Our customers engrave portraits and trophies inside clear crystal blocks, and today they send the large ones out.
We want a 3D crystal laser engraving machine that they can run in their own shops.

1. It takes glass blocks up to 300 × 400 × 130 mm, which weigh 39 kg, and engraves throughout that volume.
2. It marks up to 3,000 points per second. No visible step in a picture is larger than 0.1 mm.
3. The longest positioning move takes no more than 10 s.
4. A loaded machine must not drop its block when the power fails or someone presses stop.
5. People work beside it without goggles: Class 1 to IEC 60825-1. Opening it for loading stops light and motion. The operator can watch the work.
6. It runs on 230 V through a standard appliance lead and draws at most 400 W with its screen. There is no water connection. Rooms reach 30 °C.
7. It passes an 800 mm doorway. It is at most 1,150 mm deep and 1,100 mm high without the screen, and weighs at most 200 kg. Two people roll it into place, and it then stands firm on an uneven floor.
8. It works two shifts a day. Greasing and electrical service need only hand tools and no dismantling of the cabinet.
9. We plan 300 a year, at no more than €9,000 each in parts and labour.
10. We are a sheet-metal and machining shop. There is no money for moulds or casting dies, and panels over half a metre don't fit our deburring drum.

---

**What has to move**

At 3,000 points per second and 0.1 mm between points, a stage that stopped for every point would have to average 300 mm/s with 39 kg of glass on it. So mirrors place the points, and the stage only moves between patches and layers. I buy a two-mirror scan head and a 100 mm field lens. The mirrors swing ±10°, the beam turns twice that, and 100 mm × 0.349 rad gives ±35 mm: patches of 70 mm.

I could move the optics over a still block. Then the laser, 290 mm long, rides along with its fibre and cooling, or the beam path changes length by up to 400 mm. Aligned optics should stand still, so the glass moves.

For the light I choose a pulsed, frequency-doubled laser at 532 nm. At the same lens and beam width, 1,064 nm would give points twice as wide.

**Where the 400 mm axis goes**

The table hangs from a knee on a vertical column. If the column stood still and the long Y slide rode on the knee, the block's centre would end up 680 mm in front of the column's rail seats: 383 N × 0.68 m = 260 N m. If the whole column travels instead, the distance stays at 280 mm and the moment at 107 N m. So Y runs under the chamber floor, the column rides on it, the knee climbs the column in Z, and the table slides along the knee in X. Two 15 mm gussets carry the column through 20 mm slots in the floor. The floor also keeps dropped glass off the Y drive.

The four Z guide blocks stand 86 mm apart in height. The glass loads each with 107 / 0.086 / 2 = 620 N, and the knee's own weight brings that to about 900 N. With the table at its left end, some 500 N sideways comes on top. Size 15 blocks are rated above 10 kN, so size 15 serves all three axes.

**One drive, three times**

The cost aim decides this. All axes share one size of rail, a 16 × 5 ball screw made to length, a motor housing, an end support and a nut housing, and all use open-loop steppers. Closed-loop servos would notice a lost step, but they cost more on three axes.

Z lifts about 59 kg: 39 of glass and an estimated 20 of knee, saddle and table. That is 580 N. The NEMA 34 motor gives about 1.3 N m at speed, so 0.9 × 2π × 1.3 / 0.005 = 1,470 N. At the same torque a 10 mm lead would give 735 N, only 1.27 times the load, which is thin for a motor that can lose steps unnoticed. With the 5 mm lead, Y needs 600 rpm for 50 mm/s and crosses 400 mm in 8 s. Y moves about 78 kg; at 0.5 m/s² that takes 39 N plus friction, against 680 N from its NEMA 23. X carries less on the same motor.

A ball screw runs back under load. The knee puts 580 × 0.005 / 2π = 0.46 N m on the Z screw, so a 1.2 N m power-off brake is keyed to the screw itself. A slipping coupling can't drop the block.

Each screw is held by a matched pair of angular-contact bearings that stands 0.6 mm proud of its housing, so the cover always clamps the outer rings. Polyurethane buffers stand 3 mm past each end of travel. Each axis homes on a proximity sensor, away from lens and door.

The column and X bed are 20 mm 6061 plate, laser-cut with an allowance and then milled on edges and seats. Carriages are milled from block. Eight joints between the Y carriage and the table each get one dowel and one diamond pin, so each joint goes together in one position only. At the left end of X the load hangs 98 mm beyond the knee plate: 442 N bends the bed by FL³/3EI = 0.02 mm.

**Focus inside glass**

The lens focuses 95 mm below its lower end, at 600 mm above the ground. Glass of index 1.52 stretches the depth: to reach the bottom of a 130 mm block, its top must rise 130 / 1.52 = 85.5 mm above that point. That leaves 9.5 mm under the lens and 3.5 mm under the chamber's lamp, which is 8 mm high. Under a 10 mm lamp, with 2 mm of air, the lowest 1 mm would be lost. The lamp's lead runs close under the ceiling, because a loop hanging to 674 mm would meet the glass. At its tie it still hangs to about 687 mm, less than 2 mm above the glass, so the tie's head must lie beside the lead and not under it.

The table top travels from 469 to 599 mm. That is high enough for thin blocks, and at the bottom the top of a 130 mm block lies 1 mm under the focus. With the X drive 6 mm higher on the knee it would stand 5 mm above, which costs the top 8 mm. The Z home flag sits where the sloping gusset leaves it 8 mm; 9 mm further back it would have 2 mm.

In depth, the rear fence decides. It stands at 445 mm with Y at zero, so the rear end of Y brings the front of a 400 mm block to 445 - 400 + 335 = 380 mm, just where the patch under the lens begins. With the fence 5 mm further forward, the front 5 mm would be out of reach. The fence passes the Z motor with 4 mm to spare.

**The laser and its ceiling**

A complete bought laser would take too much of €9,000. I buy the diode, rod, doubling crystal and mirrors, and mill a sealed housing for them. Both cavity mirrors and the doubler sit in one pattern of cell, tilted by M3 × 0.35 screws. The housing, optical plate, riser and an 8 mm aluminium deck are bolted face to face, which fixes the focus to the frame and spreads the heat. The deck spans 627 mm between its rails. With 28 kg in all it sags about 0.4 mm, which is constant and is calibrated out.

The pump diode sits on a thermoelectric cooler and a finned sink with its own fan. Two 120 mm fans clear the upper bay. To keep its air within 5 K of the room at 400 W they must move 400 / (1.2 × 1,005 × 5) = 0.066 m³/s, which needs a test with guards and baffles fitted.

**Keeping the light in**

The door is 6 mm filter-grade acrylic. It overlaps the steel jamb by at least 11 mm with a 2 mm gap. At top, right and bottom a rim closes the recess, so light has no straight way out. The hinge side has no rim, and a grazing ray could leave through the gap there, so a 10 mm strip of black sponge rubber along the jamb closes it. Baffles stand behind the side vents, and a black hood covers the fan outlets. A coded door switch and the stop button each break both channels of a safety relay, which cuts the motor drivers and the diode driver. The brake hangs on the drivers' rail and closes with them.

**A cabinet without tooling**

Moulded or cast covers are out at 300 a year. The shell is 1.5 mm steel, laser-cut, bent and welded; one sheet forms the right wall, the rolled shoulder and the top. The base is welded 50 × 25 × 3 tube on levelling casters. The screws of cabinet, floor, deck and rear cover get 1.5 mm of play each way under heavy washers, which takes up the error of the weldments. The Y drive's foundation has only 0.3 mm round its M6 screws, so the base must be welded in a jig.

Moving cables run in two energy chains, 27 links to the knee and 15 to the column, and then up the rear left corner in conduit.

**Order of assembly**

The stage is built on the open base, where everything can be reached. The cabinet, open at the back, slides over it from the front. The deck is wired on the bench, slides in from the rear and is screwed up from below. Covers, door and screen follow. For service, a hatch in the top opens most of the electrics. With the column at the back, three plugs in the floor open the way to the grease nipples of the Y nut and the front guide blocks. The floor itself draws out through the door.

**Check against the brief**

1. Block size: met, the door opening is 636 mm wide and reaches 213 mm above the lowered table. 39 kg: met, Z pushes 1,470 N against 580 N. Engraving throughout: to be tested. The top of the largest block can stand anywhere from 599 to 686 mm, where 600 to 685.5 mm are needed, but at the front and right sides the patch ends level with the glass, with nothing to spare. If the lens's real field is any smaller, X and Y need more travel.
2. 3,000 points per second, and steps of at most 0.1 mm where patches meet: to be tested.
3. Longest move: met, 8 s plus 0.1 s for ramps at 0.5 m/s², where 10 s are allowed.
4. No drop: met, the brake has 2.6 times the load torque. How far the block sinks before the brake closes has to be measured.
5. Class 1: missed. The top and rear covers need a tool but have no interlock. Service and greasing open them, so each must get a switch that breaks both channels of the safety relay. The places of the two switches, their leads and their plugs in the safety loop on the power board have to be worked out. The model below has neither these switches nor the block sensors I call for at the end, and it can't be released without them. The closed cabinet is still to be tested for stray light, first of all at the door's hinge side. Opening the door stops light and motion: met, its switch cuts the diode and motor drivers. Door and side windows give the view.
6. Power: 24 V × 8 A + 12 V × 8 A + 30 V × 1.5 A = 333 W; at 88% efficiency and with a 20 W screen that is 398 W. There is no slack, so it must be measured. Standard lead and no water: met, with a C14 inlet and fans only. 30 °C: to be tested.
7. Width 718 mm, or 740 with casters swung out, for an 800 mm doorway; depth 1,015 over handle and hood, of 1,150; height 989, of 1,100: met. Mass: I budget 155 kg, but adding up the pieces gives about 174. Both are under 200; to be weighed. The levelling casters let it roll and then stand on feet; how firmly it stands is to be tested.
8. Two-shift life: to be tested. Service of the electrics: to be tested. With the screen lifted off, the hatch opens most of them, but the diode and cooler drivers start 75 mm beyond its right edge. Greasing is to be tested too: the rear Y guide blocks can only be reached from behind the column. Work on the Y drive means taking out the floor. If hand tools don't reach, the two drivers must move under the hatch, and the rear blocks need grease lines.
9. Cost: not costed; parts and labour must be priced against the €9,000 before release. The shared drives, steppers, own laser head and absence of tooling serve it.
10. Tooling: met, no piece needs a mould or casting die. But the pump sink's closed channels, 3.8 mm wide and 120 mm long, can't be milled: a stock profile has to be found, or they must be wire-cut. Large panels need their edges broken by hand, and that labour isn't planned yet.

Two more hazards stay open. Nothing senses the block: the controller relies on the size the operator enters to keep it off lens and door. A wrong entry can shatter the glass or push it through the door, so ultrasonic sensors, which see clear glass, must check its height and depth before each job; their places and wiring have to be worked out, and their accuracy has to be tested. And the small plugs on the boards are told apart only by numbered sleeves; they need coding pins, as the drivers' plugs have.

design.py (build123d, millimetres) builds the pieces and their assembly, and ends with product, the parts list, where each made piece names the folder of its shop programs. Its other words: bodies: what moves as one, the first standing still; joins: how the copies of a body hold; joints: a tree, each at 0 in the pose drawn; lifts_off: kept on by its weight, or free to be pulled out; loops: pins that close a linkage; couples: gears, screws, belts and cables; order: each copy with the way it comes from, and how far; show: about six seconds of the product at work; set: formed after fitting; prop: only held or worked on; limp: a chain's hinge; carries: the load of its use; yearly: how many are made in a year; spec: the ratings, loads, sizes and flows of such a product; drives: what moves each axis; tools: tool points with their payload; unit: two parts of one bought reducer or screw; harnesses: wires and cables with their ends, holds and runs, cut to length. Part 1 of 4:

FILE: design.py
"""3D crystal laser engraver: a fixed 532 nm scan head over a travelling-column XYZ stage, in a sheet steel cabinet."""
import math
from collections import defaultdict, namedtuple

from build123d import *


X, Y, Z = Vector(1, 0, 0), Vector(0, 1, 0), Vector(0, 0, 1)
CUT, SIDES = Mode.SUBTRACT, (-1, 1)
PITCH = {3: 0.5, 4: 0.7, 5: 0.8, 6: 1, 8: 1.25}
CLEAR = {3: 3.4, 4: 4.5, 5: 5.5, 6: 6.6, 8: 9}
CLINCH_HOLE, STANDOFF_D, STANDOFF_H = 5.4, 4.2, 8
RIVET_NUTS, RIVET_HEAD = {4: (6.1, 2), 5: (7.1, 3), 6: (9.1, 3)}, 0.5  # thread: hole, wall that it grips
FLOAT = {4: 7, 5: 8, 6: 9}  # holes whose pattern spans a weldment: 1.5 of play each way
WASHERS = {4: (4.3, 12, 1.6), 5: (5.3, 15, 2), 6: (6.4, 17, 3)}  # DIN 7349; they bridge those holes
DOWEL_D, DOWEL_L = 6, 20  # ISO 2338 m6 in H7, half in each piece
DIAMOND_D, DIAMOND_LAND, DIAMOND_ANGLE = 5.98, 1, 60  # a diamond pin's head, e7 in H7
DIAMOND_SHANK = 6.03  # u6 in H7: 0.01 to 0.03 tight in the aluminium, so that the pin can't turn
EDGE_BREAK = 0.3  # cut edges of sheet metal are dressed before bending and coating; they are drawn square
COUNTERSINK = 2.25  # its depth, for ISO 10642 M4


def grid(*axes):
    """Every point of a pattern; each coordinate is a number or several."""
    xs, ys, zs = ([a] if isinstance(a, (int, float)) else a for a in axes)
    return [Vector(x, y, z) for x in xs for y in ys for z in zs]


def about(half, middle=0):
    return middle - half, middle + half


# ---------------------------------------------------------------- cabinet sizes
HALF, DEPTH, HEIGHT, SHOULDER, SHEET = 355, 950, 985, 110, 1.5
SKIRT, INNER, BACK = 110, HALF - SHEET, DEPTH - SHEET
BASE_TUBE, BASE_HALF, BASE_Y = (50, 25, 3), 350, (12, 948)
BASE_Z = SKIRT - BASE_TUBE[1] / 2
BEARER_Y = (215, 570)
PAD, PAD_T, PAN_T, CASTER_H = 86, 10, 1, 75
CASTERS = grid(about(305), (55, 903), CASTER_H)
CASTER_TURNS = (-90, 90, 0, 0)
CASTER_BOLTS = grid(about(29), about(29), 0)  # levelling caster plate, size 60
FOOT_FLANGE, POST_FOOT, SHELL_X, SHELL_Y = 35, (28, 88, 6), 338, (66, 88, 872, 894)
POST_TUBE, RAIL_TUBE, POST_Z = (20, 40, 2), (40, 40, 2), (SKIRT + SHEET + POST_FOOT[2], 657)
POST_X, POST_Y = INNER - POST_TUBE[0] / 2, (31.5, BACK - 20)
RAIL_X, RAIL_Y = INNER - RAIL_TUBE[0] / 2, sum(POST_Y) / 2
RECESS, RECESS_RIGHT, RECESS_Z, RECESS_R = 10, 318, (201, 697), 85
OPENING_X, OPENING_Z, OPENING_R, JAMB_Z = (-333, 303), (215, 682), 70, (175, 710)
BAND_RIGHT, BAND_Z, BAND_R, BAND_T = 320, (740, 845), 90, 3
SWITCHES, SWITCH_D = grid((-255, -153), -BAND_T, 791), 22
LCD_AT, LCD_SIZE = Vector(125, 0, 810), (70, 41)
LEDS = grid(70, -BAND_T, (793, 804, 815))
PANEL_AT, PANEL_SIZE = Vector(115, STANDOFF_H, 805), (130, 70)
WINDOW_Y, WINDOW_Z, WINDOW_R, WINDOW_LAP, PANE_T = (70, 540), (209, 640), 70, 15, 3
WINDOW_STUDS = grid(0, (150, 345, 547), (WINDOW_Z[0] - 8, WINDOW_Z[1] + 8)) + grid(0, (62, 548), 425)
VENT_AT, VENT_SLOT, VENT_PITCH, VENT_COUNT = (465, 775), (140, 4), (172, 9.5), (4, 9)
BAFFLE_Z, BAFFLE_GAP, BAFFLE_L = (708, 724, 838), 14, 700
SEAM_Z, SEAM_W = 158, 3
HATCH_AT, HATCH, HATCH_LAP = (-55, 470), (480, 810), 25
HATCH_SCREWS = grid(about(254, HATCH_AT[0]), (70, 335, 605, 870), HEIGHT)
HEADER_Z, COVER_TOP = 845, 870
COVER_POST_Z, COVER_HEADER = (155, 395, 635), grid((-280, 0, 280), DEPTH, 858)
COVER_SCREWS = COVER_HEADER + grid(about(POST_X), DEPTH, COVER_POST_Z)
PULLS, PULL_CUP, PULL_SCREWS = grid(about(125), DEPTH, 642), (90, 26), grid(about(54), 0, about(10))
RIB_Z, RIB_W, RIB_H, RIB_LIP = (200, 670), 30, 12, 14
FANS, FAN, FAN_BOLTS, FAN_T = grid(about(150), BACK, 750), 120, 105, 25
HOOD_Z, HOOD_GAP, HOOD_L, HOOD_LIP = (682, 820), 35, 560, 20
HOOD_SCREWS = grid(about(240), DEPTH, (HOOD_Z[0] - 13, HOOD_Z[1] + 13))
SOCKETS = {"Mains inlet": (-290, 28, 48), "Monitor outlet": (-150, 28, 26), "Video socket": (-70, 24, 14), "USB socket": (10, 24, 14)}  # x, cut-out
SOCKET_Z, SOCKET_BOLTS, EARTH_WASHER, EARTH_NUT, EARTH_RING = 910, about(20), 0.6, 4.7, 1  # IEC 60320 flanges
EARTH_STUDS = {"shell": (Vector(-220, BACK, 945), -Y), "bond": (Vector(270, BACK, 900), -Y),
               "rear": (Vector(270, DEPTH, 810), -Y), "top": (Vector(140, 810, HEIGHT + SHEET), -Z)}  # head, way in
FLOOR_Z, FLOOR_T, FLOOR_X, FLOOR_Y, SLOT_Y, SLOT_W = 185, 4, (OPENING_X[0] + 8, OPENING_X[1] - 3), (13, 945), 200, 20
FLOOR_TOP, FLOOR_SCREW_X, FLOOR_SCREW_Y = FLOOR_Z + FLOOR_T, 289, (126, 362, 598, 834)
FLOOR_PILLARS, PILLAR_STUD = grid((-135, 185), BEARER_Y, SKIRT), 10
LEDGE_Y, LEDGE_L, LEDGE_W, LEDGE_H, BRACKET_T = 480, 750, 75, 35, 2
DOOR_T, DOOR_Y, DOOR_GAP, DOOR_OPEN, DOOR_SEAL_X = 6, 2, 3, 265, about(5, -342)
HINGE_AT, HINGE_Z, HINGE_L, LEAF_T = Vector(-HALF - 4, -2, 0), (303, 595), 90, 2
HINGE_ROWS = ((0, -36), (12, -12), (0, 12), (12, 36))
DOOR_MID = sum(RECESS_Z) / 2
HANDLE_SCREWS = grid(270, DOOR_Y, about(48, DOOR_MID))
MAGNETS = grid(306, DOOR_Y + DOOR_T, about(76, DOOR_MID))
INTERLOCK_AT, INTERLOCK_W, INTERLOCK_GAP = Vector(INNER - POST_TUBE[0], 26, DOOR_MID - 30), 30, 4
MONITOR_AT, MONITOR, MONITOR_TILT, MONITOR_TURN = Vector(-100, 300, HEIGHT + SHEET), (440, 285), 8, -6

# ---------------------------------------------------------------- stage sizes
# The column travels in Y on a drive under the floor, the knee rides it in Z, and the table rides the knee in X.
# Each slide has its own frame: x along the screw from the motor housing's face, z up from the rail seats.
SCREW_H, LEAD, SEAT, SEAT_PLAY = 29, 5, 1, 0.1
RAIL_W, RAIL_PITCH, RAIL_END, BLOCK_W, BLOCK_H, BLOCK_BOLTS, BLOCK_THREAD = 15, 60, 20, 34, 28, 13, 5  # HGH15CA linear guide
HOUSING_L, HOUSING_W, SUPPORT_L, SUPPORT_H, COVER_T = 76, 60, 20, 48, 5
FIXED_BEARING, FREE_BEARING, NIP = (12, 28, 8), (10, 26, 8), 0.6  # 7001 and 6000; the fixed pair stands proud by NIP, so that its cover clamps it at any ISO 492 width
NUT_BLOCK, NUT_D, NUT_FLANGE = (44, 56, 40), 28, 10  # SFU1605 ball nut
CARRIAGE_TOP, CHANNEL_W, CHANNEL_TOP, BLOCK_SCREW_SUNK, DATUM_H = 60, 64, SCREW_H + NUT_BLOCK[2] / 2, 6, 3
BUFFER_L, SPACER_L, COUPLING_WINDOW = 8, 9, (-46, 44, 35, 8.5, 47)  # middle, length, width, corner, depth
HOUSING_BOLTS = grid((-52, -10), about(23.5), 2 * SCREW_H)
SUPPORT_BOLTS = grid(SUPPORT_L / 2, about(23), SUPPORT_H)
COVER_PITCH, COVER_BORE = 28, 22
COVER_BOLTS = grid(0, about(COVER_PITCH / 2), about(COVER_PITCH / 2, SCREW_H))
BRAKE_D, BRAKE_END, BRAKE_PILOT, BRAKE_PLATE, BRAKE_SUNK = 56, COVER_T + 18, 28, (100, 54), 2.5
BRAKE_BOLTS = [Vector(COVER_T, 0, SCREW_H) + (Y * 24).rotate(Axis.X, a) for a in range(0, 360, 120)]
BRAKE_LEAD, BRAKE_PASS, BUSH_HOLE = Vector(14, -BRAKE_D / 2, 21), Vector(14, -42, SEAT), 11
NUT_BOLTS = [Vector(-NUT_BLOCK[0] / 2, 0, SCREW_H) + (Y * 19).rotate(Axis.X, a) for a in range(45, 360, 90)]
NUT_TOP_BOLTS = grid(about(16), about(22), CHANNEL_TOP)
Motor = namedtuple("Motor", "frame length front rear flange bolts screw pilot shaft reach")
NEMA23 = Motor(57, 76, 12, 11, 5, 47.14, 4, 38.1, 8, 21)
NEMA34 = Motor(86, 68, 19, 16, 9, 69.6, 5, 73, 14, 32)
Z_PLATE, Z_PLATE_T, Z_PLATE_BORE, PILOT_H, PILOT_PLAY = 86, 10, 22, 2, 0.05
SHOULDER_BORE, COUPLING_BORE, SUPPORT_BORE, BEARING_FLOAT, LEAD_IN = 24, 32, 21, 0.5, 0.5
Slide = namedtuple("Slide", "at travel bed half thick gauge rail_from rail span nut blocks carriage carriage_half sensor looks")
COLUMN_X, COLUMN_Y, BED_Z = 44, 525, 425
Y_SLIDE = Slide(Plane((COLUMN_X, 197, SKIRT + 9), Y, Z).location, (-65, 335), (-85, 735), 120, 10, 71, -2, 700, 481, 113, (0, 195), (-37, 234), 103, (700, 97), -1)
Z_SLIDE = Slide(Plane((COLUMN_X, COLUMN_Y, 495), -Z, -Y).location, (-30, 100), (-76, 301), 118, 20, 71, -42, 340, 281, 218, (-70, 16), (-104, 51), 89, (-69, -71), 1)
X_SLIDE = Slide(Pos(-150, 280, BED_Z), (-5, 295), (-76, 430), 75, 20, 55, -35, 460, 381, 53, (-36, 36), (-75, 75), 75, (441, 55), -1)
FOUNDATION_X, PILLAR_H = about(110), 65
PILLARS = grid(722, about(48), SEAT)
GREASE_HOLES, GREASE_D = grid((*about(Y_SLIDE.gauge, COLUMN_X), COLUMN_X), 575, FLOOR_TOP), 40  # before the nipples when Y is at home
SADDLE_NOTCH, BRAKE_NOTCH, NOTCH_R = -37, -86, 9
FLAG_AT, BUMPERS = Vector(Z_SLIDE.carriage[0], Z_SLIDE.sensor[1], 36), grid(Z_SLIDE.carriage[0], about(42), 44)
FLAG_H, M8_FLATS, M8_HEAD, M8_NUT = 65, 13, 5.3, 6.8  # the upper Z sensor looks at the head of an ISO 4017 screw, locked by an ISO 4032 nut
SENSOR_BOLTS, SENSOR_H, SENSOR_OUT, SENSOR_L, SENSOR_GAP = grid(-18, about(12.5), 0), 35, 12, 30, 6  # set by its nuts to switch at the end of the range, 3 before the buffer
GUSSET_T, COLUMN_FACE = 15, COLUMN_Y - SEAT
GUSSET = [(280, 147), (COLUMN_FACE, 147), (COLUMN_FACE, 410), (480, 410), (310, 300), (280, 200)]
GUSSET_FOOT, GUSSET_BACK = grid(0, (310, 375, 440, 505), 163), grid(0, COLUMN_FACE, (215, 270, 325, 380))
KNEE_T, BED_UNDER = 12, BED_Z + SEAT - X_SLIDE.thick
KNEE_Z, KNEE_Y, KNEE_X = BED_UNDER - KNEE_T, (215, 462), Z_SLIDE.carriage_half + KNEE_T / 2
KNEE = [(462, 226), (497, 226), (497, KNEE_Z), (300, KNEE_Z), (300, KNEE_Z - 12)]
KNEE_SIDE, KNEE_TOP = grid(0, 481, (261, 290, 318, 347)), grid(0, (335, 390, 445), KNEE_Z)
BED_BOLTS = grid(about(70, COLUMN_X), about(20, 280), BED_Z)
# A dowel and a diamond pin at each joint between one axis and the next
FOOT_DOWELS, BACK_DOWELS = grid(0, (292, 484), GUSSET_FOOT[0].Z), grid(0, COLUMN_FACE, (242, 397))
SIDE_DOWELS, TOP_DOWELS = grid(0, KNEE_SIDE[0].Y, (235, 373)), grid(0, (316, 418), KNEE_Z)
BED_DOWELS, TABLE_DOWELS = grid(about(85, COLUMN_X), X_SLIDE.at.position.Y, BED_UNDER), grid(0, about(62), CARRIAGE_TOP)
# Z homes at the bottom: an upright sensor on the right gusset looks at a flag on the knee plate.
Z_HOME = Plane((COLUMN_X + Y_SLIDE.carriage_half + GUSSET_T, 403, BED_UNDER + Z_SLIDE.travel[0] - SENSOR_GAP - SENSOR_OUT), x_dir=Z, z_dir=X).location
HOME_FLAG_W, HOME_FLAG_SCREWS = 24, grid((105, 123), Z_HOME.position.Y, BED_UNDER)
TABLE_X, TABLE_Y, TABLE_Z, TABLE_T, FACING_T = (-320, 0), (100, 445), BED_Z + CARRIAGE_TOP, 12, 2
TABLE_TOP, TABLE_BOLTS = TABLE_Z + TABLE_T + FACING_T, grid(about(65), about(55), CARRIAGE_TOP)
FENCE, FENCE_SCREWS = (320, 4, 20), (-135, -45, 45, 135)  # the blank's datum corner
BLANK = (80, 50, 50)
Chain = namedtuple("Chain", "body x fixed_y moving_y height links slack_pins")  # slack_pins stay in the bend as it rolls
CHAIN_W, CHAIN_H, CHAIN_PITCH, CHAIN_WALL, CHAIN_TONGUE, CHAIN_BEND = 36, 20, 32, 2.5, 22, 42
CHAIN_Z = FLOOR_TOP + CHAIN_H / 2
KNEE_CHAIN = Chain("knee", -205, 780, 377, BED_UNDER - BRACKET_T - CHAIN_H / 2 - CHAIN_Z, 27, (15, 18))
COLUMN_CHAIN = Chain("column", -100, 720, 500, 125, 15, (8, 9))
CHAIN_ARM_SCREWS = grid(COLUMN_X - Z_SLIDE.half, COLUMN_FACE + 10, (348, 362))
KNEE_ARM_SCREWS = grid(about(9, KNEE_CHAIN.x), X_SLIDE.at.position.Y + X_SLIDE.half, BED_UNDER + X_SLIDE.thick / 2)
TIE_H = 6

# ---------------------------------------------------------------- upper bay sizes
DECK_Z, DECK_T, DECK_HALF, DECK_Y = 705, 8, 348, (RECESS + SHEET, 850)
DECK_SCREW_X, DECK_SCREW_Y, DECK_LEAD, ACCESS_D = 326, (*about(350, RAIL_Y), *about(80, RAIL_Y)), 15, 20
BEAM, BEAM_Z, LENS_HOLE, LENS_WELL, MIRROR_GAP = Vector(-40, 415, 0), 772, 96, 130, 14  # the focus lies at z = 600, 131 above the lowest table
BENCH_Z, BENCH_T, RISER_T = 732, 12, 15
BENCH = [(-120, 335), (70, 335), (70, 125), (170, 125), (170, 495), (-120, 495)]
BENCH_BOLTS = grid(-105, (350, 480), BENCH_Z) + grid((85, 155), (140, 480), BENCH_Z)
BEAM_H, FOLD = BEAM_Z - BENCH_Z, Vector(120, BEAM.Y - MIRROR_GAP, BENCH_Z)
SCANNER_AT, SCANNER_FACE, SCANNER_BEAM = BEAM + Z * (BENCH_Z + 4), 45, BEAM_H - 4
SCAN_BRACKET_AT = Vector(BEAM.X + SCANNER_FACE, FOLD.Y, BENCH_Z)
SCAN_BRACKET, SCAN_WALL, SCAN_FOOT = (36, 76, 76), 12, 10
SCANNER_BOLTS, SCAN_FOOT_BOLTS = grid(0, about(25), about(22, BEAM_H)), grid(26, about(28), SCAN_FOOT)
EXPANDER_AT, EXPANDER_D, EXPANDER_L, SLIP = Vector(58, FOLD.Y, BENCH_Z), 25, 70, 0.06
HEAD_AT, HEAD, HEAD_WALL, HEAD_FLOOR, HEAD_R = Vector(FOLD.X, 300, BENCH_Z), (80, 290, 64), 10, 15, 9
HEAD_BOLTS, LID_SCREWS = grid(about(25), (-125, 19, 125), 0), grid(about(35), range(-135, 136, 54), 0)
GASKET_T, SEAL_T, SQUEEZED, LID_T, COOLER_T, BUSH_T = 1, 2, 0.85, 4, 4, 2
OPTIC_D, OPTIC_T, APERTURE, OPTIC_H = 12.7, 3, 9, BEAM_H - HEAD_FLOOR
SEAL_D, SEAL_SEAT = EXPANDER_D + 1, (EXPANDER_L - (HEAD_AT.X - HEAD[0] / 2 - SCAN_BRACKET_AT.X - SCAN_WALL)) / 2 + SQUEEZED * SEAL_T
# Places in the head. Behind each mount 24 mm are free for a hex key.
MOUNTS = {name: Pos(0, y, HEAD_FLOOR) * Rot(0, 0, turn) for name, y, turn in (("Rear mirror", -103, 0), ("Output mirror", -2, 180), ("Doubling crystal", 40, 0))}
ROD_AT, Q_SWITCH_AT, Q_SWITCH_H, HEAD_SOCKET = Vector(0, -76, HEAD_FLOOR), Vector(0, -34, HEAD_FLOOR), 62, Vector(HEAD[0] / 2, -54, 52)
SEPARATOR_AT, SEPARATOR_T = Pos(0, 83, HEAD_FLOOR) * Rot(0, 0, 135), 8
FOLD_AT = Pos(FOLD - HEAD_AT + Z * HEAD_FLOOR) * Rot(0, 0, 45)
DUMP_AT, EXIT_AT = grid(-HEAD[0] / 2, (SEPARATOR_AT.position.Y - SEPARATOR_T / math.sqrt(2), FOLD_AT.position.Y), BEAM_H)
PORT_AT, PORT_FLANGE, PORT_BOLTS = Vector(0, -HEAD[1] / 2, BEAM_H), (54, 26, 6), grid(about(18), 0, 0)
MOUNT_T, CELL_GAP, CELL, CELL_T, DOUBLER, DOUBLER_D = 10, 1.5, 30, 6, (16, 10), 6
CELL_FACE, ADJUSTER_L, ADJUSTER_PITCH = MOUNT_T / 2 + CELL_GAP, 12, 0.35
PULL_AT, PUSH_AT = ([Z * OPTIC_H + (Z * 11.5).rotate(Axis.Y, a + aside) for a in range(0, 360, 120)] for aside in about(16))
TEE_FOOT, TEE_BOLTS, MOUNT_BOLTS, EXPANDER_BOLTS, FOLD_BOLTS = 5, about(18), about(23), about(26), grid(10.5, about(17), 0)
SINK_AT, SINK, SINK_FAN, SINK_FAN_BOLTS = Vector(284, 188, DECK_Z), (82, 120, 82), 80, 71.5
SINK_CHANNELS, SINK_PITCH, SINK_GAP = 11, 5.4, 3.8
SINK_BOLTS, PUMP_BOLTS = grid(about(SINK[0] / 2 + 7), about(45), 4), grid(about(19), about(24), SINK[2])
BOARD_T, CARD_AT, CARD_SIZE, POWER_AT, POWER_SIZE = 1.6, Vector(-70, 780, DECK_Z + STANDOFF_H), (160, 100), Vector(-70, 550, DECK_Z + STANDOFF_H), (160, 80)
DIN_AT, DIN_SCREWS, BREAKER_X, SAFETY_X, FUSES_X = Vector(-275, 470, DECK_Z), about(53), -26, 8, 34
DECK_EARTH, DECK_PASSES, GROMMET_HOLE = Vector(-250, 385, DECK_Z), grid((-180, 290), 40, DECK_Z), 16
LAMP_AT, LAMP_SCREWS = Vector(-290, 260, DECK_Z - DECK_T), about(155)
# Bought electrics: case, place on the deck, and ports (plug, middle of its mouth, way out, width).
Unit = namedtuple("Unit", "size places ports")
UNITS = {
    "Stage supply": Unit((115, 215, 30), [(-268, 150, 180)], {"ac": ("ferrule", (30, -119, 8), -Y, 30), "dc": ("ferrule", (-15, -119, 8), -Y, 40)}),
    "Laser supply": Unit((97, 159, 30), [(-100, 178, 180)], {"ac": ("ferrule", (25, -91, 8), -Y, 30), "dc": ("ferrule", (-20, -91, 8), -Y, 40)}),
    "Scanner supply": Unit((82, 99, 36), [(14, 208, 180)], {"ac": ("ferrule", (20, -61, 8), -Y, 30), "dc": ("ferrule", (-20, -61, 8), -Y, 30)}),
    "Stepper driver": Unit((102, 34, 75.5), [(x, 770, 90) for x in (-290, -240, -190)], {
        "step": ("pluggable 3.81 5", (-38, 0, 84), Z, 22), "dc": ("pluggable 5.08 2", (-10, 0, 84), Z, 14), "motor": ("pluggable 5.08 4", (35, 0, 84), Z, 24)}),
    "RF driver": Unit((90, 70, 35), [(105, 545, 180)], {"dc": ("pluggable 3.81 4", (0, -43, 12), -Y, 19), "rf": ("SMA", (-15, 15, 43), Z, 8)}),
    "Diode driver": Unit((110, 70, 40), [(295, 410, -90)], {
        "data": ("pluggable 3.81 3", (-38, -43, 14), -Y, 15), "dc": ("pluggable 5.08 2", (-8, -43, 14), -Y, 14), "out": ("pluggable 5.08 3", (30, -43, 14), -Y, 19)}),
    "Cooler driver": Unit((110, 70, 35), [(295, 560, -90)], {"dc": ("pluggable 3.81 4", (-35, -43, 12), -Y, 19), "out": ("pluggable 3.81 12", (15, -43, 12), -Y, 50)}),
    "Computer": Unit((140, 110, 45), [(170, 785, 0)], {
        "dc": ("pluggable 3.81 2", (-40, -63, 12), -Y, 12), "usb": ("USB-A", (-45, 57, 25), Y, 17), "video": ("HDMI", (20, 57, 25), Y, 19), "user": ("USB-A", (50, 57, 25), Y, 17)}),
}


# ---------------------------------------------------------------- features
def facing(points, way):
    return [Plane(p, z_dir=way).location for p in points]


def moved(points, by):
    return [Vector(p) + by for p in points]


def within(place, points):
    """Points given in the frame of a place."""
    return [(place * Pos(Vector(p))).position for p in points]


def block(xs, ys, zs, mode=Mode.ADD):
    with Locations((min(xs), min(ys), min(zs))):
        Box(*(abs(b - a) for a, b in (xs, ys, zs)), align=Align.MIN, mode=mode)


def rods(points, way, d, length, mode=Mode.ADD):
    with Locations(*facing(points, way)):
        Cylinder(d / 2, length, align=(Align.CENTER, Align.CENTER, Align.MIN), mode=mode)


def disc(d, z0, z1, mode=Mode.ADD):
    rods([Z * z0], Z, d, z1 - z0, mode)


def hexagon(flats, z0, z1, mode=Mode.ADD):
    with BuildSketch(Plane.XY.offset(z0)) as shape:
        RegularPolygon(flats / 2, 6, major_radius=False)
    extrude(shape.sketch, z1 - z0, mode=mode)


def turned(*profile):
    with BuildSketch(Plane.XZ) as shape:
        Polygon(*profile, align=None)
    revolve(shape.sketch.faces(), Axis.Z)


def holes(points, out, d, depth):
    rods(points, -out, d, depth, CUT)


def blind_threads(points, out, m, depth):
    holes(points, out, m, depth)
    holes(points, out, round(m - PITCH[m], 1), depth + 3 * PITCH[m])


def blind_dowels(points, out):
    holes(points, out, DOWEL_D, DOWEL_L / 2 + 1)
    holes(points, out, DOWEL_D - 0.2, DOWEL_L / 2 + 3)


def counterbores(points, out, m, depth, head=None):
    holes(points, out, CLEAR[m], depth)
    holes(points, out, {4: 8, 5: 9.5, 6: 11, 8: 15}[m], head or m + 0.5)


def countersinks(points, out, d, sunk, depth):
    with Locations(*facing(points, out)):
        CounterSinkHole(d / 2, d / 2 + sunk, depth, 90)


def rivet_holes(points, out, m):
    hole, wall = RIVET_NUTS[m]
    countersinks(points, out, hole, RIVET_HEAD, wall)


def panel(us, vs, corner=0, side=1, mode=Mode.ADD):
    """A rectangle in a sketch, with one upper corner rounded: the right (side 1) or the left (side 0)."""
    with BuildSketch() as shape:
        with Locations((us[0], vs[0])):
            Rectangle(us[1] - us[0], vs[1] - vs[0], align=Align.MIN)
        if corner:
            fillet(shape.vertices().sort_by_distance((us[side], vs[1], 0))[0], corner)
    add(shape.sketch, mode=mode)


def strip(line, t, radii=()):
    """The section of a bent strip that lies to the left of a line; radii are inside the bends."""
    near = [Vector(p) for p in line]
    left = [(b - a).normalized().rotate(Axis.Z, 90) for a, b in zip(near, near[1:])]
    far = [p + (a + b) * (t / (1 + a.dot(b))) for p, a, b in zip(near, left[:1] + left, left + left[-1:])]
    with BuildSketch() as shape:
        Polygon(*near, *reversed(far), align=None)
        for k, r in enumerate(radii, 1):
            inside, outside = (far, near) if left[k - 1].cross(left[k]).Z > 0 else (near, far)
            fillet(shape.vertices().sort_by_distance(inside[k])[0], r)
            fillet(shape.vertices().sort_by_distance(outside[k])[0], r + t)
    return shape.sketch


def front(y):
    return Plane.XZ.offset(-y)


def tube(plane, section, length):
    w, h, wall = section
    with BuildSketch(plane) as shape:
        RectangleRounded(w, h, wall)
        Rectangle(w - 2 * wall, h - 2 * wall, mode=CUT)
    extrude(shape.sketch, length / 2, both=True)


def mitred_tube(length):
    """A base tube along x; its long side is toward -y."""
    half = BASE_TUBE[0] / 2
    tube(Plane.YZ, BASE_TUBE, length)
    with BuildSketch() as plan:
        Polygon((-length / 2, -half), (length / 2, -half), (length / 2 - 2 * half, half), (2 * half - length / 2, half), align=None)
    extrude(plan.sketch, half, both=True, mode=Mode.INTERSECT)


def corners(size, inset=5):
    return grid(about(size[0] / 2 - inset), about(size[1] / 2 - inset), 0)


def square(pitch, z=0):
    return grid(about(pitch / 2), about(pitch / 2), z)


# ---------------------------------------------------------------- base
def make_base_side():
    with BuildPart() as p:
        mitred_tube(BASE_Y[1] - BASE_Y[0])
        rivet_holes(grid([y - sum(BASE_Y) / 2 for y in SHELL_Y], BASE_HALF - BASE_TUBE[0] / 2 - SHELL_X, SKIRT - BASE_Z), Z, 6)
    return p.part


def make_base_front():
    with BuildPart() as p:
        mitred_tube(2 * BASE_HALF)
    return p.part


def make_base_rear():
    with BuildPart() as p:
        mitred_tube(2 * BASE_HALF)
        rivet_holes(moved(grid(FOUNDATION_X, 0, SKIRT - BASE_Z), -X * COLUMN_X), Z, 6)
    return p.part


def make_bearer():
    with BuildPart() as p:
        tube(Plane.YZ, BASE_TUBE, 2 * (BASE_HALF - BASE_TUBE[0]))
        rivet_holes(moved(grid(FOUNDATION_X, 0, SKIRT - BASE_Z), X * COLUMN_X), Z, 6)
        rivet_holes(grid([at.X for at in FLOOR_PILLARS[::2]], 0, SKIRT - BASE_Z), Z, 5)
    return p.part


def make_caster_pad():
    with BuildPart() as p:
        with BuildSketch():
            RectangleRounded(PAD, PAD, 5)
        extrude(amount=PAD_T)
        holes(CASTER_BOLTS, -Z, 6, PAD_T)
    return p.part


def make_belly_pan():  # shuts the Y drive off from below
    with BuildPart() as p:
        with BuildSketch(Plane.XY.offset(CASTER_H + PAD_T)):
            panel(about(BASE_HALF - 35), (BASE_Y[0] + 35, BASE_Y[1] - 35))
            with Locations(*[(c.X, c.Y) for c in CASTERS]):
                Rectangle(PAD + 10, PAD + 10, mode=CUT)
        extrude(amount=-PAN_T)
    return p.part


# ---------------------------------------------------------------- shell
def wall_openings(side):
    with BuildSketch(Plane.YZ.offset(side * HALF)) as openings:
        panel(WINDOW_Y, WINDOW_Z, WINDOW_R, side=0)
        with Locations(VENT_AT), GridLocations(*VENT_PITCH, *VENT_COUNT):
            SlotOverall(*VENT_SLOT)
        with Locations((LEDGE_Y, SEAM_Z)):  # the seam over the skirt; the floor ledge is welded behind it
            SlotOverall(LEDGE_L - 10, SEAM_W)
    extrude(openings.sketch, SHEET, dir=X * -side, mode=CUT)
    holes(moved(WINDOW_STUDS, X * side * HALF), X * side, 3, SHEET)
    holes(grid(side * SHELL_X, SHELL_Y, SKIRT), -Z, FLOAT[6], SHEET)


def wall_hinge_screws(x):
    return [Vector(x, POST_Y[0] - 6 + u, z + v) for z in HINGE_Z for u, v in HINGE_ROWS]


def door_hinge_screws(y):
    return [Vector(OPENING_X[0] + 7 + u, y, z + v) for z in HINGE_Z for u, v in HINGE_ROWS]


def make_right_wall():
    """One sheet forms the right wall, the rolled shoulder and the top."""
    with BuildPart() as p:
        with BuildSketch(front(SHEET)):
            add(strip([(HALF - FOOT_FLANGE, SKIRT), (HALF, SKIRT), (HALF, HEIGHT), (-HALF, HEIGHT)], SHEET, (SHEET, SHOULDER - SHEET)))
        extrude(amount=BACK - SHEET, dir=Y)
        wall_openings(1)
        with BuildSketch(Plane.XY.offset(HEIGHT)), Locations(HATCH_AT):
            RectangleRounded(*HATCH, 15)
        extrude(amount=-SHEET, mode=CUT)
        holes(HATCH_SCREWS, Z, CLINCH_HOLE, SHEET)
    return p.part


def make_left_wall():
    with BuildPart() as p:
        with BuildSketch(front(SHEET)):
            add(strip([(-HALF, HEIGHT - SHEET), (-HALF, SKIRT), (FOOT_FLANGE - HALF, SKIRT)], SHEET, [SHEET]))
        extrude(amount=BACK - SHEET, dir=Y)
        wall_openings(-1)
        block((-HALF, -INNER), (0, RECESS), RECESS_Z, CUT)
        holes(wall_hinge_screws(-HALF), -X, 8, SHEET)  # they pass the rivet nuts
    return p.part


def control_openings(y, t):
    holes([Vector(s.X, y, s.Z) for s in SWITCHES], -Y, SWITCH_D + 0.3, t)
    holes([Vector(s.X, y, s.Z) for s in LEDS], -Y, 3.4, t)
    block(about(LCD_SIZE[0] / 2 + 0.5, LCD_AT.X), (y, y + t), about(LCD_SIZE[1] / 2 + 0.5, LCD_AT.Z), CUT)


def panel_screws(y):
    return [Vector(PANEL_AT.X + c.X, y, PANEL_AT.Z + c.Y) for c in corners(PANEL_SIZE)]


def make_fascia():
    with BuildPart() as p:
        with BuildSketch(front(0)):
            panel(about(HALF), (SKIRT, HEIGHT), SHOULDER)
            panel((-HALF, RECESS_RIGHT), RECESS_Z, RECESS_R, mode=CUT)
        extrude(amount=SHEET, dir=Y)
        control_openings(0, SHEET)
        holes(panel_screws(0), -Y, STANDOFF_D, SHEET)
    return p.part


def make_recess_rim():
    with BuildPart() as p:
        with BuildSketch(front(SHEET)):
            add(strip([(-INNER, RECESS_Z[1]), (RECESS_RIGHT, RECESS_Z[1]), (RECESS_RIGHT, RECESS_Z[0]), (-INNER, RECESS_Z[0])], SHEET, (RECESS_R, SHEET)))
        extrude(amount=RECESS - SHEET, dir=Y)
    return p.part


def make_jamb():
    with BuildPart() as p:
        with BuildSketch(front(RECESS)):
            panel(about(INNER), JAMB_Z)
            panel(OPENING_X, OPENING_Z, OPENING_R, mode=CUT)
        extrude(amount=SHEET, dir=Y)
    return p.part


def stud_holes(*names):
    for at, way in map(EARTH_STUDS.get, names):
        holes([at], -way, 5, SHEET)


def make_rear_header():
    with BuildPart() as p:
        with BuildSketch(front(BACK)):
            panel(about(INNER), (HEADER_Z, HEIGHT - SHEET), SHOULDER - SHEET)
            for x, w, h in SOCKETS.values():
                with Locations((x, SOCKET_Z)):
                    Rectangle(w + 0.5, h + 0.5, mode=CUT)
                    with Locations(*grid(SOCKET_BOLTS, 0, 0)):
                        Circle(CLEAR[3] / 2, mode=CUT)
        extrude(amount=SHEET, dir=-Y)
        holes(COVER_HEADER, Y, CLINCH_HOLE, 2 * SHEET)
        stud_holes("shell", "bond")
    return p.part


POST_MID = Z * (sum(POST_Z) / 2)


def make_hinge_post():
    with BuildPart() as p:
        tube(Plane(POST_MID), POST_TUBE, POST_Z[1] - POST_Z[0])
        rivet_holes(moved(wall_hinge_screws(-POST_TUBE[0] / 2), -Y * POST_Y[0]), -X, 4)
    return p.part


def make_latch_post():
    with BuildPart() as p:
        tube(Plane(POST_MID), POST_TUBE, POST_Z[1] - POST_Z[0])
        rivet_holes(grid(-POST_TUBE[0] / 2, INTERLOCK_AT.Y - POST_Y[0], about(11, INTERLOCK_AT.Z)), -X, 4)
    return p.part


def make_rear_post():
    with BuildPart() as p:
        tube(Plane(POST_MID), POST_TUBE, POST_Z[1] - POST_Z[0])
        rivet_holes(grid(0, POST_TUBE[1] / 2, COVER_POST_Z), Y, 4)
    return p.part


def make_post_foot():
    """Its origin is under the post's outer end; two screws tie it to the base."""
    width, length, t = POST_FOOT
    with BuildPart() as p:
        block(about(width / 2), (0, length), (0, t))
        fillet(p.edges().filter_by(Axis.Z), 2)
        holes(grid(0, [y - RECESS - SHEET for y in SHELL_Y[:2]], t), Z, FLOAT[6], t)
        holes([Vector(0, POST_TUBE[1] / 2, t)], Z, 7, t)  # vents the post
    return p.part


def make_deck_rail():
    """The deck's screws go in through the lower wall and clamp only the upper one."""
    screws = grid(DECK_SCREW_X - RAIL_X, [y - RAIL_Y for y in DECK_SCREW_Y], 0)
    with BuildPart() as p:
        tube(front(0), RAIL_TUBE, POST_Y[1] - POST_Y[0] + POST_TUBE[1])
        for out, d in ((Z, FLOAT[6]), (-Z, ACCESS_D)):
            holes(moved(screws, out * (RAIL_TUBE[1] / 2)), out, d, RAIL_TUBE[2])
    return p.part


def make_vent_baffle():
    """Its origin is on the wall. It covers the vents from inside, and the air passes over its top."""
    foot, floor, top = BAFFLE_Z
    with BuildPart() as p:
        with BuildSketch(front(0)):
            add(strip([(BAFFLE_GAP, top), (BAFFLE_GAP, floor), (0, floor), (0, foot)], PAN_T, (PAN_T, PAN_T)))
        extrude(amount=BAFFLE_L / 2, both=True)
    return p.part


def make_floor_ledge():
    """Its origin is on the wall."""
    with BuildPart() as p:
        with BuildSketch(front(0)):
            add(strip([(LEDGE_W, 0), (0, 0), (0, -LEDGE_H)], BRACKET_T, [BRACKET_T]))
        extrude(amount=LEDGE_L / 2, both=True)
        holes(grid(INNER - FLOOR_SCREW_X, [y - LEDGE_Y for y in FLOOR_SCREW_Y], 0), Z, CLINCH_HOLE, BRACKET_T)
    return p.part


def make_top_cover():
    with BuildPart() as p:
        with BuildSketch(Plane.XY.offset(HEIGHT)), Locations(HATCH_AT):
            RectangleRounded(HATCH[0] + 2 * HATCH_LAP, HATCH[1] + 2 * HATCH_LAP, 12)
        extrude(amount=SHEET)
        holes(HATCH_SCREWS, -Z, CLEAR[4], SHEET)
        stud_holes("top")
    return p.part


def fan_screws(y):
    return [Vector(f.X + c.X, y, f.Z + c.Y) for f in FANS for c in square(FAN_BOLTS)]


def make_rear_cover():
    with BuildPart() as p:
        with BuildSketch(front(BACK)):
            panel(about(HALF), (SKIRT, COVER_TOP))
            for row in range(-48, 49, 8):  # outlet slots
                with Locations(*[(f.X, f.Z + row) for f in FANS]):
                    SlotOverall(round(2 * math.sqrt(56 ** 2 - row ** 2)), 5, mode=CUT)
            with Locations(*[(at.X, at.Z) for at in PULLS]):
                Rectangle(PULL_CUP[0] + 0.5, PULL_CUP[1] + 0.5, mode=CUT)
        extrude(amount=SHEET, dir=Y)
        holes(COVER_SCREWS, Y, FLOAT[4], SHEET)
        holes(fan_screws(DEPTH), Y, CLEAR[4], SHEET)
        holes(HOOD_SCREWS, Y, CLINCH_HOLE, SHEET)
        holes([at + screw for at in PULLS for screw in PULL_SCREWS], Y, CLEAR[3], SHEET)
        stud_holes("rear")
    return p.part


def make_cover_rib():
    foot, side = RIB_W / 2 + RIB_LIP, RIB_W / 2
    with BuildPart() as p:
        with BuildSketch(Plane(Vector(0, BACK, RIB_Z[0]))):
            add(strip([(foot, 0), (side, 0), (side, -RIB_H), (-side, -RIB_H), (-side, 0), (-foot, 0)], PAN_T, [PAN_T] * 4))
        extrude(amount=RIB_Z[1] - RIB_Z[0], dir=Z)
    return p.part


def make_fan_hood():
    """A light trap over the fans' slots: light from the chamber ends on its black back, and the air leaves at its two ends."""
    (low, high), back = HOOD_Z, DEPTH + HOOD_GAP
    with BuildPart() as p:
        with BuildSketch(Plane.YZ):
            add(strip([(DEPTH, high + HOOD_LIP), (DEPTH, high), (back, high), (back, low), (DEPTH, low), (DEPTH, low - HOOD_LIP)], SHEET, [SHEET] * 4))
        extrude(amount=HOOD_L / 2, both=True)
        holes(HOOD_SCREWS, -Y, 5, SHEET)
    return p.part


def chain_screws(chain, upper):
    """On the outer face of the chain's end bracket."""
    return grid(about(9, chain.x), (chain.moving_y if upper else chain.fixed_y) + CHAIN_TONGUE, FLOOR_TOP + upper * (chain.height + CHAIN_H))


FLOOR_SCREWS = grid(about(FLOOR_SCREW_X), FLOOR_SCREW_Y, FLOOR_TOP)
PILLAR_SCREWS = [Vector(at.X, at.Y, FLOOR_TOP) for at in within(Y_SLIDE.at, PILLARS) + FLOOR_PILLARS]


def make_floor():
    """The gussets of the travelling column run in its two slots. With the column at the back it draws out through the door, and the Y drive lies open."""
    with BuildPart() as p:
        with BuildSketch(Plane.XY.offset(FLOOR_Z)):
            panel(FLOOR_X, FLOOR_Y)
            for x in about(Y_SLIDE.carriage_half + GUSSET_T / 2, COLUMN_X):
                panel(about(SLOT_W / 2, x), (SLOT_Y, DEPTH), mode=CUT)
            with Locations((FLOOR_X[0], FLOOR_Y[1])):
                RectangleRounded(130, 90, 10, mode=CUT)  # way for the Y cables
        extrude(amount=FLOOR_T)
        holes(FLOOR_SCREWS, Z, FLOAT[4], FLOOR_T)
        holes(PILLAR_SCREWS, Z, FLOAT[5], FLOOR_T)
        holes(GREASE_HOLES, Z, GREASE_D, FLOOR_T)
        holes(chain_screws(KNEE_CHAIN, False) + chain_screws(COLUMN_CHAIN, False), Z, CLINCH_HOLE, FLOOR_T)
    return p.part


def make_band():
    with BuildPart() as p:
        with BuildSketch(front(0)):
            panel((-HALF, BAND_RIGHT), BAND_Z, BAND_R)
        extrude(amount=BAND_T, dir=-Y)
        control_openings(-BAND_T, BAND_T)
    return p.part


def make_window():
    with BuildPart() as p:
        with BuildSketch(Plane.YZ):
            panel(*[(a - WINDOW_LAP, b + WINDOW_LAP) for a, b in (WINDOW_Y, WINDOW_Z)], WINDOW_R + WINDOW_LAP, side=0)
        extrude(amount=PANE_T / 2, both=True)
        holes(moved(WINDOW_STUDS, X * (PANE_T / 2)), X, 4.5, PANE_T)  # room for the acrylic to grow
    return p.part


def make_door():
    """Drawn shut."""
    with BuildPart() as p:
        with BuildSketch(front(DOOR_Y)):
            panel((1 - HALF, RECESS_RIGHT - DOOR_GAP), (RECESS_Z[0] + DOOR_GAP, RECESS_Z[1] - DOOR_GAP), RECESS_R - DOOR_GAP)
        extrude(amount=DOOR_T, dir=Y)
        holes(door_hinge_screws(DOOR_Y) + HANDLE_SCREWS, -Y, CLEAR[4], DOOR_T)
    return p.part


# ---------------------------------------------------------------- stage
def rail_bolts(s, y, z):
    return grid(range(s.rail_from + RAIL_END, s.rail_from + s.rail, RAIL_PITCH), y, z)


def block_bolts(s):
    return [b + c for b in grid(s.blocks, about(s.gauge), CARRIAGE_TOP) for c in square(2 * BLOCK_BOLTS)]


def sensor_bracket_place(s):
    """In the slide's frame. On the column the foot points the other way."""
    return Pos(*s.sensor, SEAT) * (Pos(-BRACKET_T, 0, 0) * Rot(0, 0, 180) if s is Z_SLIDE else Pos())


def nut_place(s):
    return s.at * Pos(s.nut, 0, 0)


def bed(s):
    """A plate with seats for two rails and for the screw's housings."""
    block(s.bed, about(s.half), (SEAT - s.thick, SEAT))
    for y, w in ((-s.gauge, RAIL_W), (0, HOUSING_W), (s.gauge, RAIL_W)):
        block(s.bed, about((w + SEAT_PLAY) / 2, y), (0, SEAT), CUT)
    holes(rail_bolts(s, about(s.gauge), SEAT) + within(sensor_bracket_place(s), SENSOR_BOLTS), Z, 4, s.thick)
    holes([Vector(b.X, b.Y, SEAT) for b in HOUSING_BOLTS + moved(SUPPORT_BOLTS, X * s.span)], Z, 5, s.thick)


def carriage(s):
    """A plate on four blocks, with a channel over the nut and a shoulder for the blocks of one rail. Its origin is under the nut housing."""
    block(s.carriage, about(s.carriage_half), (BLOCK_H, CARRIAGE_TOP))
    block(s.carriage, (CHANNEL_W / 2, s.gauge - BLOCK_W / 2), (BLOCK_H - DATUM_H, BLOCK_H))
    block(s.carriage, about(CHANNEL_W / 2), (BLOCK_H, CHANNEL_TOP), CUT)
    counterbores(block_bolts(s), Z, 4, CARRIAGE_TOP - BLOCK_H, BLOCK_SCREW_SUNK)
    counterbores(moved(NUT_TOP_BOLTS, Z * (CARRIAGE_TOP - CHANNEL_TOP)), Z, 5, CARRIAGE_TOP - CHANNEL_TOP)


def carriage_notch(x):
    with BuildSketch(Plane.XY.offset(CHANNEL_TOP)) as shape, Locations((x - CHANNEL_W, 0)):
        RectangleRounded(2 * CHANNEL_W, CHANNEL_W, NOTCH_R)
    extrude(shape.sketch, CARRIAGE_TOP - CHANNEL_TOP, mode=CUT)


def beside(s, side, points):
    """Points on one edge of a slide's carriage."""
    return moved(points, X * (COLUMN_X + side * s.carriage_half))


def side_holes(s, bolts, dowels, m, depth):
    for side in SIDES:
        at, pins = (within(nut_place(s).inverse(), beside(s, side, points)) for points in (bolts, dowels))
        out = Y * math.copysign(1, at[0].Y)
        blind_threads(at, out, m, depth)
        blind_dowels(pins, out)


FOUNDATION_BOLTS = moved(grid(FOUNDATION_X, (*BEARER_Y, BASE_Y[1] - BASE_TUBE[0] / 2), SKIRT + Y_SLIDE.thick), X * COLUMN_X)
COLUMN_BOLTS = [b + X * x + Y * Z_SLIDE.thick for x in about(Y_SLIDE.carriage_half + GUSSET_T / 2, COLUMN_X) for b in GUSSET_BACK]
KNEE_PLATE_BOLTS = [b + X * x + Z * KNEE_T for x in about(KNEE_X, COLUMN_X) for b in KNEE_TOP]
COLUMN_DOWELS, KNEE_PLATE_DOWELS = moved(beside(Y_SLIDE, 1, BACK_DOWELS), X * (GUSSET_T / 2)), moved(TOP_DOWELS, X * (COLUMN_X + KNEE_X))
FENCES = [Pos(sum(TABLE_X) / 2, TABLE_Y[1], TABLE_Z), Pos(TABLE_X[1], TABLE_Y[1] - FENCE[0] / 2, TABLE_Z) * Rot(0, 0, -90)]


def make_foundation():
    with BuildPart() as p:
        bed(Y_SLIDE)
        holes(PILLARS, Z, 5, Y_SLIDE.thick)
        counterbores(within(Y_SLIDE.at.inverse(), FOUNDATION_BOLTS), Z, 6, Y_SLIDE.thick, 5)
    return p.part


def make_column():
    with BuildPart() as p:
        bed(Z_SLIDE)
        holes(within(Z_SLIDE.at.inverse(), COLUMN_BOLTS), -Z, CLEAR[6], Z_SLIDE.thick)
        holes(within(Z_SLIDE.at.inverse(), COLUMN_DOWELS), Z, DOWEL_D, Z_SLIDE.thick)
        blind_threads(within(Z_SLIDE.at.inverse(), CHAIN_ARM_SCREWS), -Y, 4, 9)
        holes([BRAKE_PASS], Z, BUSH_HOLE, Z_SLIDE.thick)
    return p.part


def make_x_bed():
    with BuildPart() as p:
        bed(X_SLIDE)
        counterbores(within(X_SLIDE.at.inverse(), BED_BOLTS), Z, 6, X_SLIDE.thick, 9)
        holes(within(X_SLIDE.at.inverse(), BED_DOWELS), -Z, DOWEL_D, X_SLIDE.thick)
        blind_threads(within(X_SLIDE.at.inverse(), KNEE_ARM_SCREWS), Y, 4, 9)
    return p.part


def make_y_carriage():
    with BuildPart() as p:
        carriage(Y_SLIDE)
        side_holes(Y_SLIDE, GUSSET_FOOT, FOOT_DOWELS, 8, 16)
    return p.part


def make_z_carriage():
    with BuildPart() as p:
        carriage(Z_SLIDE)
        carriage_notch(BRAKE_NOTCH)  # clears the brake
        side_holes(Z_SLIDE, KNEE_SIDE, SIDE_DOWELS, 6, 13)
        blind_threads([FLAG_AT], -X, 8, 13)
    return p.part


def make_saddle():
    with BuildPart() as p:
        carriage(X_SLIDE)
        carriage_notch(SADDLE_NOTCH)  # clears the bearing cover when the buffer is squeezed
        blind_threads(TABLE_BOLTS, Z, 6, 13)
        blind_dowels(TABLE_DOWELS, Z)
    return p.part


def make_gusset():
    with BuildPart() as p:
        with BuildSketch(Plane.YZ):
            Polygon(*GUSSET, align=None)
        extrude(amount=GUSSET_T / 2, both=True)
        holes(moved(GUSSET_FOOT, X * (GUSSET_T / 2)), X, CLEAR[8], GUSSET_T)
        holes(moved(FOOT_DOWELS, X * (GUSSET_T / 2)), X, DOWEL_D, GUSSET_T)
        holes([Vector(GUSSET_T / 2, at.Y, at.Z) for at in within(Z_HOME, SENSOR_BOLTS)], X, 4, GUSSET_T)
        blind_threads(GUSSET_BACK, Y, 6, 13)
        blind_dowels(BACK_DOWELS, Y)
    return p.part


def knee_bracket(side):
    with BuildPart() as p:
        with BuildSketch(Plane.YZ):
            Polygon(*KNEE, align=None)
        extrude(amount=KNEE_T / 2, both=True)
        counterbores(moved(KNEE_SIDE, X * (side * KNEE_T / 2)), X * side, 6, KNEE_T)
        holes(moved(SIDE_DOWELS, X * (KNEE_T / 2)), X, DOWEL_D, KNEE_T)
        blind_threads(KNEE_TOP, Z, 5, 12)
        if side > 0:
            blind_dowels(TOP_DOWELS, Z)
    return p.part


def make_left_knee_bracket():
    return knee_bracket(-1)


def make_right_knee_bracket():
    return knee_bracket(1)


def make_knee_plate():
    with BuildPart() as p:
        block(about(KNEE_X + KNEE_T / 2, COLUMN_X), KNEE_Y, (KNEE_Z, BED_UNDER))
        counterbores(KNEE_PLATE_BOLTS, Z, 5, KNEE_T)
        holes(BED_BOLTS, Z, 6, BED_Z - KNEE_Z)
        holes(BED_DOWELS + moved(KNEE_PLATE_DOWELS, Z * KNEE_T), Z, DOWEL_D, KNEE_T)
        holes(HOME_FLAG_SCREWS, Z, 4, KNEE_T)
    return p.part


def make_home_flag():
    with BuildPart() as p:
        block((HOME_FLAG_SCREWS[0].X - 8, Z_HOME.position.X + SENSOR_H + HOME_FLAG_W / 2), about(HOME_FLAG_W / 2, Z_HOME.position.Y), (BED_UNDER, BED_UNDER + BRACKET_T))
        fillet(p.edges().filter_by(Axis.Z), 3)
        holes(HOME_FLAG_SCREWS, -Z, CLEAR[4], BRACKET_T)
    return p.part

def make_table():
    with BuildPart() as p:
        block(TABLE_X, TABLE_Y, (TABLE_Z, TABLE_Z + TABLE_T))
        counterbores(within(nut_place(X_SLIDE), moved(TABLE_BOLTS, Z * TABLE_T)), Z, 6, TABLE_T)
        holes(within(nut_place(X_SLIDE), TABLE_DOWELS), -Z, DOWEL_D, TABLE_T)
        for place, out in zip(FENCES, (Y, X)):
            blind_threads(within(place, grid(FENCE_SCREWS, 0, TABLE_T / 2)), out, 4, 10)
    return p.part


def make_table_facing():
    """A mat that clings to the table and peels off for its screws."""
    with BuildPart() as p:
        block((TABLE_X[0], TABLE_X[1] - 0.5), (TABLE_Y[0], TABLE_Y[1] - 0.5), (TABLE_TOP - FACING_T, TABLE_TOP))
    return p.part


def make_fence():
    with BuildPart() as p:
        block(about(FENCE[0] / 2), (0, FENCE[1]), (0, FENCE[2]))
        countersinks(grid(FENCE_SCREWS, FENCE[1], TABLE_T / 2), Y, CLEAR[4], COUNTERSINK, FENCE[1])
    return p.part


MOTOR_FACE = Pos(-HOUSING_L, 0, SCREW_H) * Rot(0, 90, 0)


def motor_of(s):
    """A slide's motor, and its place in the slide's frame."""
    return (NEMA34, MOTOR_FACE * Pos(0, 0, -Z_PLATE_T) * Rot(0, 0, -90)) if s is Z_SLIDE else (NEMA23, MOTOR_FACE)


def make_motor_housing():
    """Carries the motor (NEMA 23 face) and the pair of fixed bearings; the coupling is clamped through its window."""
    middle, length, width, corner, depth = COUPLING_WINDOW
    with BuildPart() as p:
        block((-HOUSING_L, -NIP), about(HOUSING_W / 2), (0, 2 * SCREW_H))
        with BuildSketch(Plane.XY.offset(2 * SCREW_H)), Locations((middle, 0)):
            RectangleRounded(length, width, corner)
        extrude(amount=-depth, mode=CUT)
        holes([Z * SCREW_H], X, FIXED_BEARING[1], 2 * FIXED_BEARING[2])
        holes([Z * SCREW_H], X, SHOULDER_BORE, 30)
        holes([MOTOR_FACE.position], -X, NEMA23.pilot + PILOT_PLAY, PILOT_H + 1)
        chamfer([e for e in p.edges().filter_by(GeomType.CIRCLE) if e.radius > 13 and abs(e.center().X + HOUSING_L / 2) > 37], LEAD_IN)
        holes([MOTOR_FACE.position], -X, COUPLING_BORE, 20)
        counterbores(HOUSING_BOLTS, Z, 5, 2 * SCREW_H)
        blind_threads(COVER_BOLTS, X, 4, 9)
        blind_threads(within(MOTOR_FACE, square(NEMA23.bolts)), -X, NEMA23.screw, 9)
    return p.part


def make_bearing_cover():
    with BuildPart() as p:
        with BuildSketch(Plane.YZ), Locations((0, SCREW_H)):
            RectangleRounded(40, 40, 4)
            Circle(COVER_BORE / 2, mode=CUT)
        extrude(amount=COVER_T)
        countersinks(moved(COVER_BOLTS, X * COVER_T), X, CLEAR[4], COUNTERSINK, COVER_T)
    return p.part


def make_brake_plate():
    """The bearing cover of Z. Its spigot centres the brake, and its ears meet the carriage's bumpers."""
    with BuildPart() as p:
        with BuildSketch(Plane.YZ), Locations((0, SCREW_H)):
            RectangleRounded(*BRAKE_PLATE, 4)
        extrude(amount=COVER_T)
        rods([Z * SCREW_H], X, BRAKE_PILOT, COVER_T + PILOT_H)
        holes([Z * SCREW_H], -X, COVER_BORE, COVER_T + PILOT_H)
        countersinks(moved(COVER_BOLTS, X * COVER_T), X, CLEAR[4], COUNTERSINK, COVER_T)
        holes(BRAKE_BOLTS, X, 3, COVER_T)
    return p.part


def make_end_support():
    with BuildPart() as p:
        block((0, SUPPORT_L), about(HOUSING_W / 2), (0, SUPPORT_H))
        holes([Z * SCREW_H], -X, FREE_BEARING[1], FREE_BEARING[2] + BEARING_FLOAT)
        chamfer(p.edges().filter_by(GeomType.CIRCLE).sort_by(Axis.X)[0], LEAD_IN)
        holes([Z * SCREW_H], -X, SUPPORT_BORE, SUPPORT_L)
        counterbores(SUPPORT_BOLTS, Z, 5, SUPPORT_H)
    return p.part


def make_nut_housing():
    length, width, height = NUT_BLOCK
    with BuildPart() as p:
        block(about(length / 2), about(width / 2), about(height / 2, SCREW_H))
        holes([Vector(-length / 2, 0, SCREW_H)], -X, NUT_D, length)
        chamfer(p.edges().filter_by(GeomType.CIRCLE).sort_by(Axis.X)[0], LEAD_IN)
        blind_threads(NUT_BOLTS, -X, 5, 12)
        blind_threads(NUT_TOP_BOLTS, Z, 5, 12)
    return p.part


def make_z_motor_plate():
    """NEMA 23 spigot below, NEMA 34 seat above."""
    with BuildPart() as p:
        with BuildSketch():
            RectangleRounded(Z_PLATE, Z_PLATE, 2)
        extrude(amount=Z_PLATE_T)
        disc(NEMA23.pilot, -PILOT_H, 0)
        disc(NEMA34.pilot + PILOT_PLAY, Z_PLATE_T - PILOT_H, Z_PLATE_T, CUT)
        disc(Z_PLATE_BORE, -PILOT_H, Z_PLATE_T, CUT)
        counterbores(square(NEMA23.bolts, Z_PLATE_T), Z, NEMA23.screw, Z_PLATE_T, 6)
        holes(square(NEMA34.bolts, Z_PLATE_T), Z, NEMA34.screw, Z_PLATE_T)
    return p.part


def make_bearing_spacer():
    with BuildPart() as p:
        disc(17, 0, SPACER_L)
        chamfer(p.edges().filter_by(GeomType.CIRCLE), 0.3)
        disc(FIXED_BEARING[0] + 0.1, 0, SPACER_L, CUT)
    return p.part


def make_sensor_bracket():
    with BuildPart() as p:
        with BuildSketch(front(0)):
            add(strip([(-26, 0), (0, 0), (0, SENSOR_H + 11)], BRACKET_T, [BRACKET_T]))
        extrude(amount=18, both=True)
        block((-26, -14), about(RAIL_W / 2 + 0.5), (0, BRACKET_T), CUT)  # straddles the rail's end
        holes(SENSOR_BOLTS, -Z, CLEAR[4], BRACKET_T)
        holes([Z * SENSOR_H], X, 8.5, BRACKET_T)
    return p.part


def make_knee_chain_arm():
    at, wall = chain_screws(KNEE_CHAIN, True), KNEE_ARM_SCREWS[0]
    with BuildPart() as p:
        with BuildSketch(Plane.YZ.offset(KNEE_CHAIN.x)):
            add(strip([(wall.Y, wall.Z + 8), (wall.Y, at[0].Z), (at[0].Y + 58, at[0].Z)], BRACKET_T, [BRACKET_T]))
        extrude(amount=CHAIN_W / 2 + 1, both=True)
        holes(at, -Z, CLINCH_HOLE, BRACKET_T)
        holes(KNEE_ARM_SCREWS, -Y, CLEAR[4], BRACKET_T)
    return p.part


def make_column_chain_arm():
    at, wall = chain_screws(COLUMN_CHAIN, True), CHAIN_ARM_SCREWS[-1]
    with BuildPart() as p:
        with BuildSketch(front(at[0].Y - 12)):
            add(strip([(COLUMN_CHAIN.x - 20, at[0].Z), (wall.X, at[0].Z), (wall.X, wall.Z + 8)], BRACKET_T, [BRACKET_T]))
        extrude(amount=50, dir=Y)
        holes(at, -Z, CLINCH_HOLE, BRACKET_T)
        holes(CHAIN_ARM_SCREWS, X, CLEAR[4], BRACKET_T)
    return p.part


# ---------------------------------------------------------------- upper bay
def unit_places(unit):
    return [Pos(x, y, DECK_Z) * Rot(0, 0, turn) for x, y, turn in unit.places]


def unit_bolts(unit, z=0):
    length, width, _ = unit.size
    return grid(about(length / 2 + 5), about(width / 2 - 12) if width > 40 else 0, z)


def make_deck():
    """The chamber's ceiling. It carries the optics and the electrics, spreads the laser head's heat, and slides in until it meets the jamb."""
    with BuildPart() as p:
        block(about(DECK_HALF), DECK_Y, (DECK_Z - DECK_T, DECK_Z))
        chamfer(p.edges().filter_by(Axis.Z).group_by(Axis.Y)[0], DECK_LEAD)
        holes([BEAM + Z * DECK_Z], Z, LENS_WELL, DECK_T)
        holes(DECK_PASSES, Z, GROMMET_HOLE, DECK_T)
        holes(grid(about(DECK_SCREW_X), DECK_SCREW_Y, DECK_Z), Z, 6, DECK_T)
        holes(moved(BENCH_BOLTS, Z * (DECK_Z - BENCH_Z)) + [DECK_EARTH], Z, 5, DECK_T)
        holes([b for u in UNITS.values() for place in unit_places(u) for b in within(place, unit_bolts(u))], Z, 4, DECK_T)
        holes(moved(SINK_BOLTS, SINK_AT) + moved(grid(DIN_SCREWS, 0, 0), DIN_AT), Z, 4, 2 * DECK_T)
        holes(moved(grid(0, LAMP_SCREWS, 0), LAMP_AT), -Z, 4, DECK_T)
        holes(moved(corners(CARD_SIZE), CARD_AT) + moved(corners(POWER_SIZE), POWER_AT), Z, 3, STANDOFF_H + DECK_T)
    return p.part
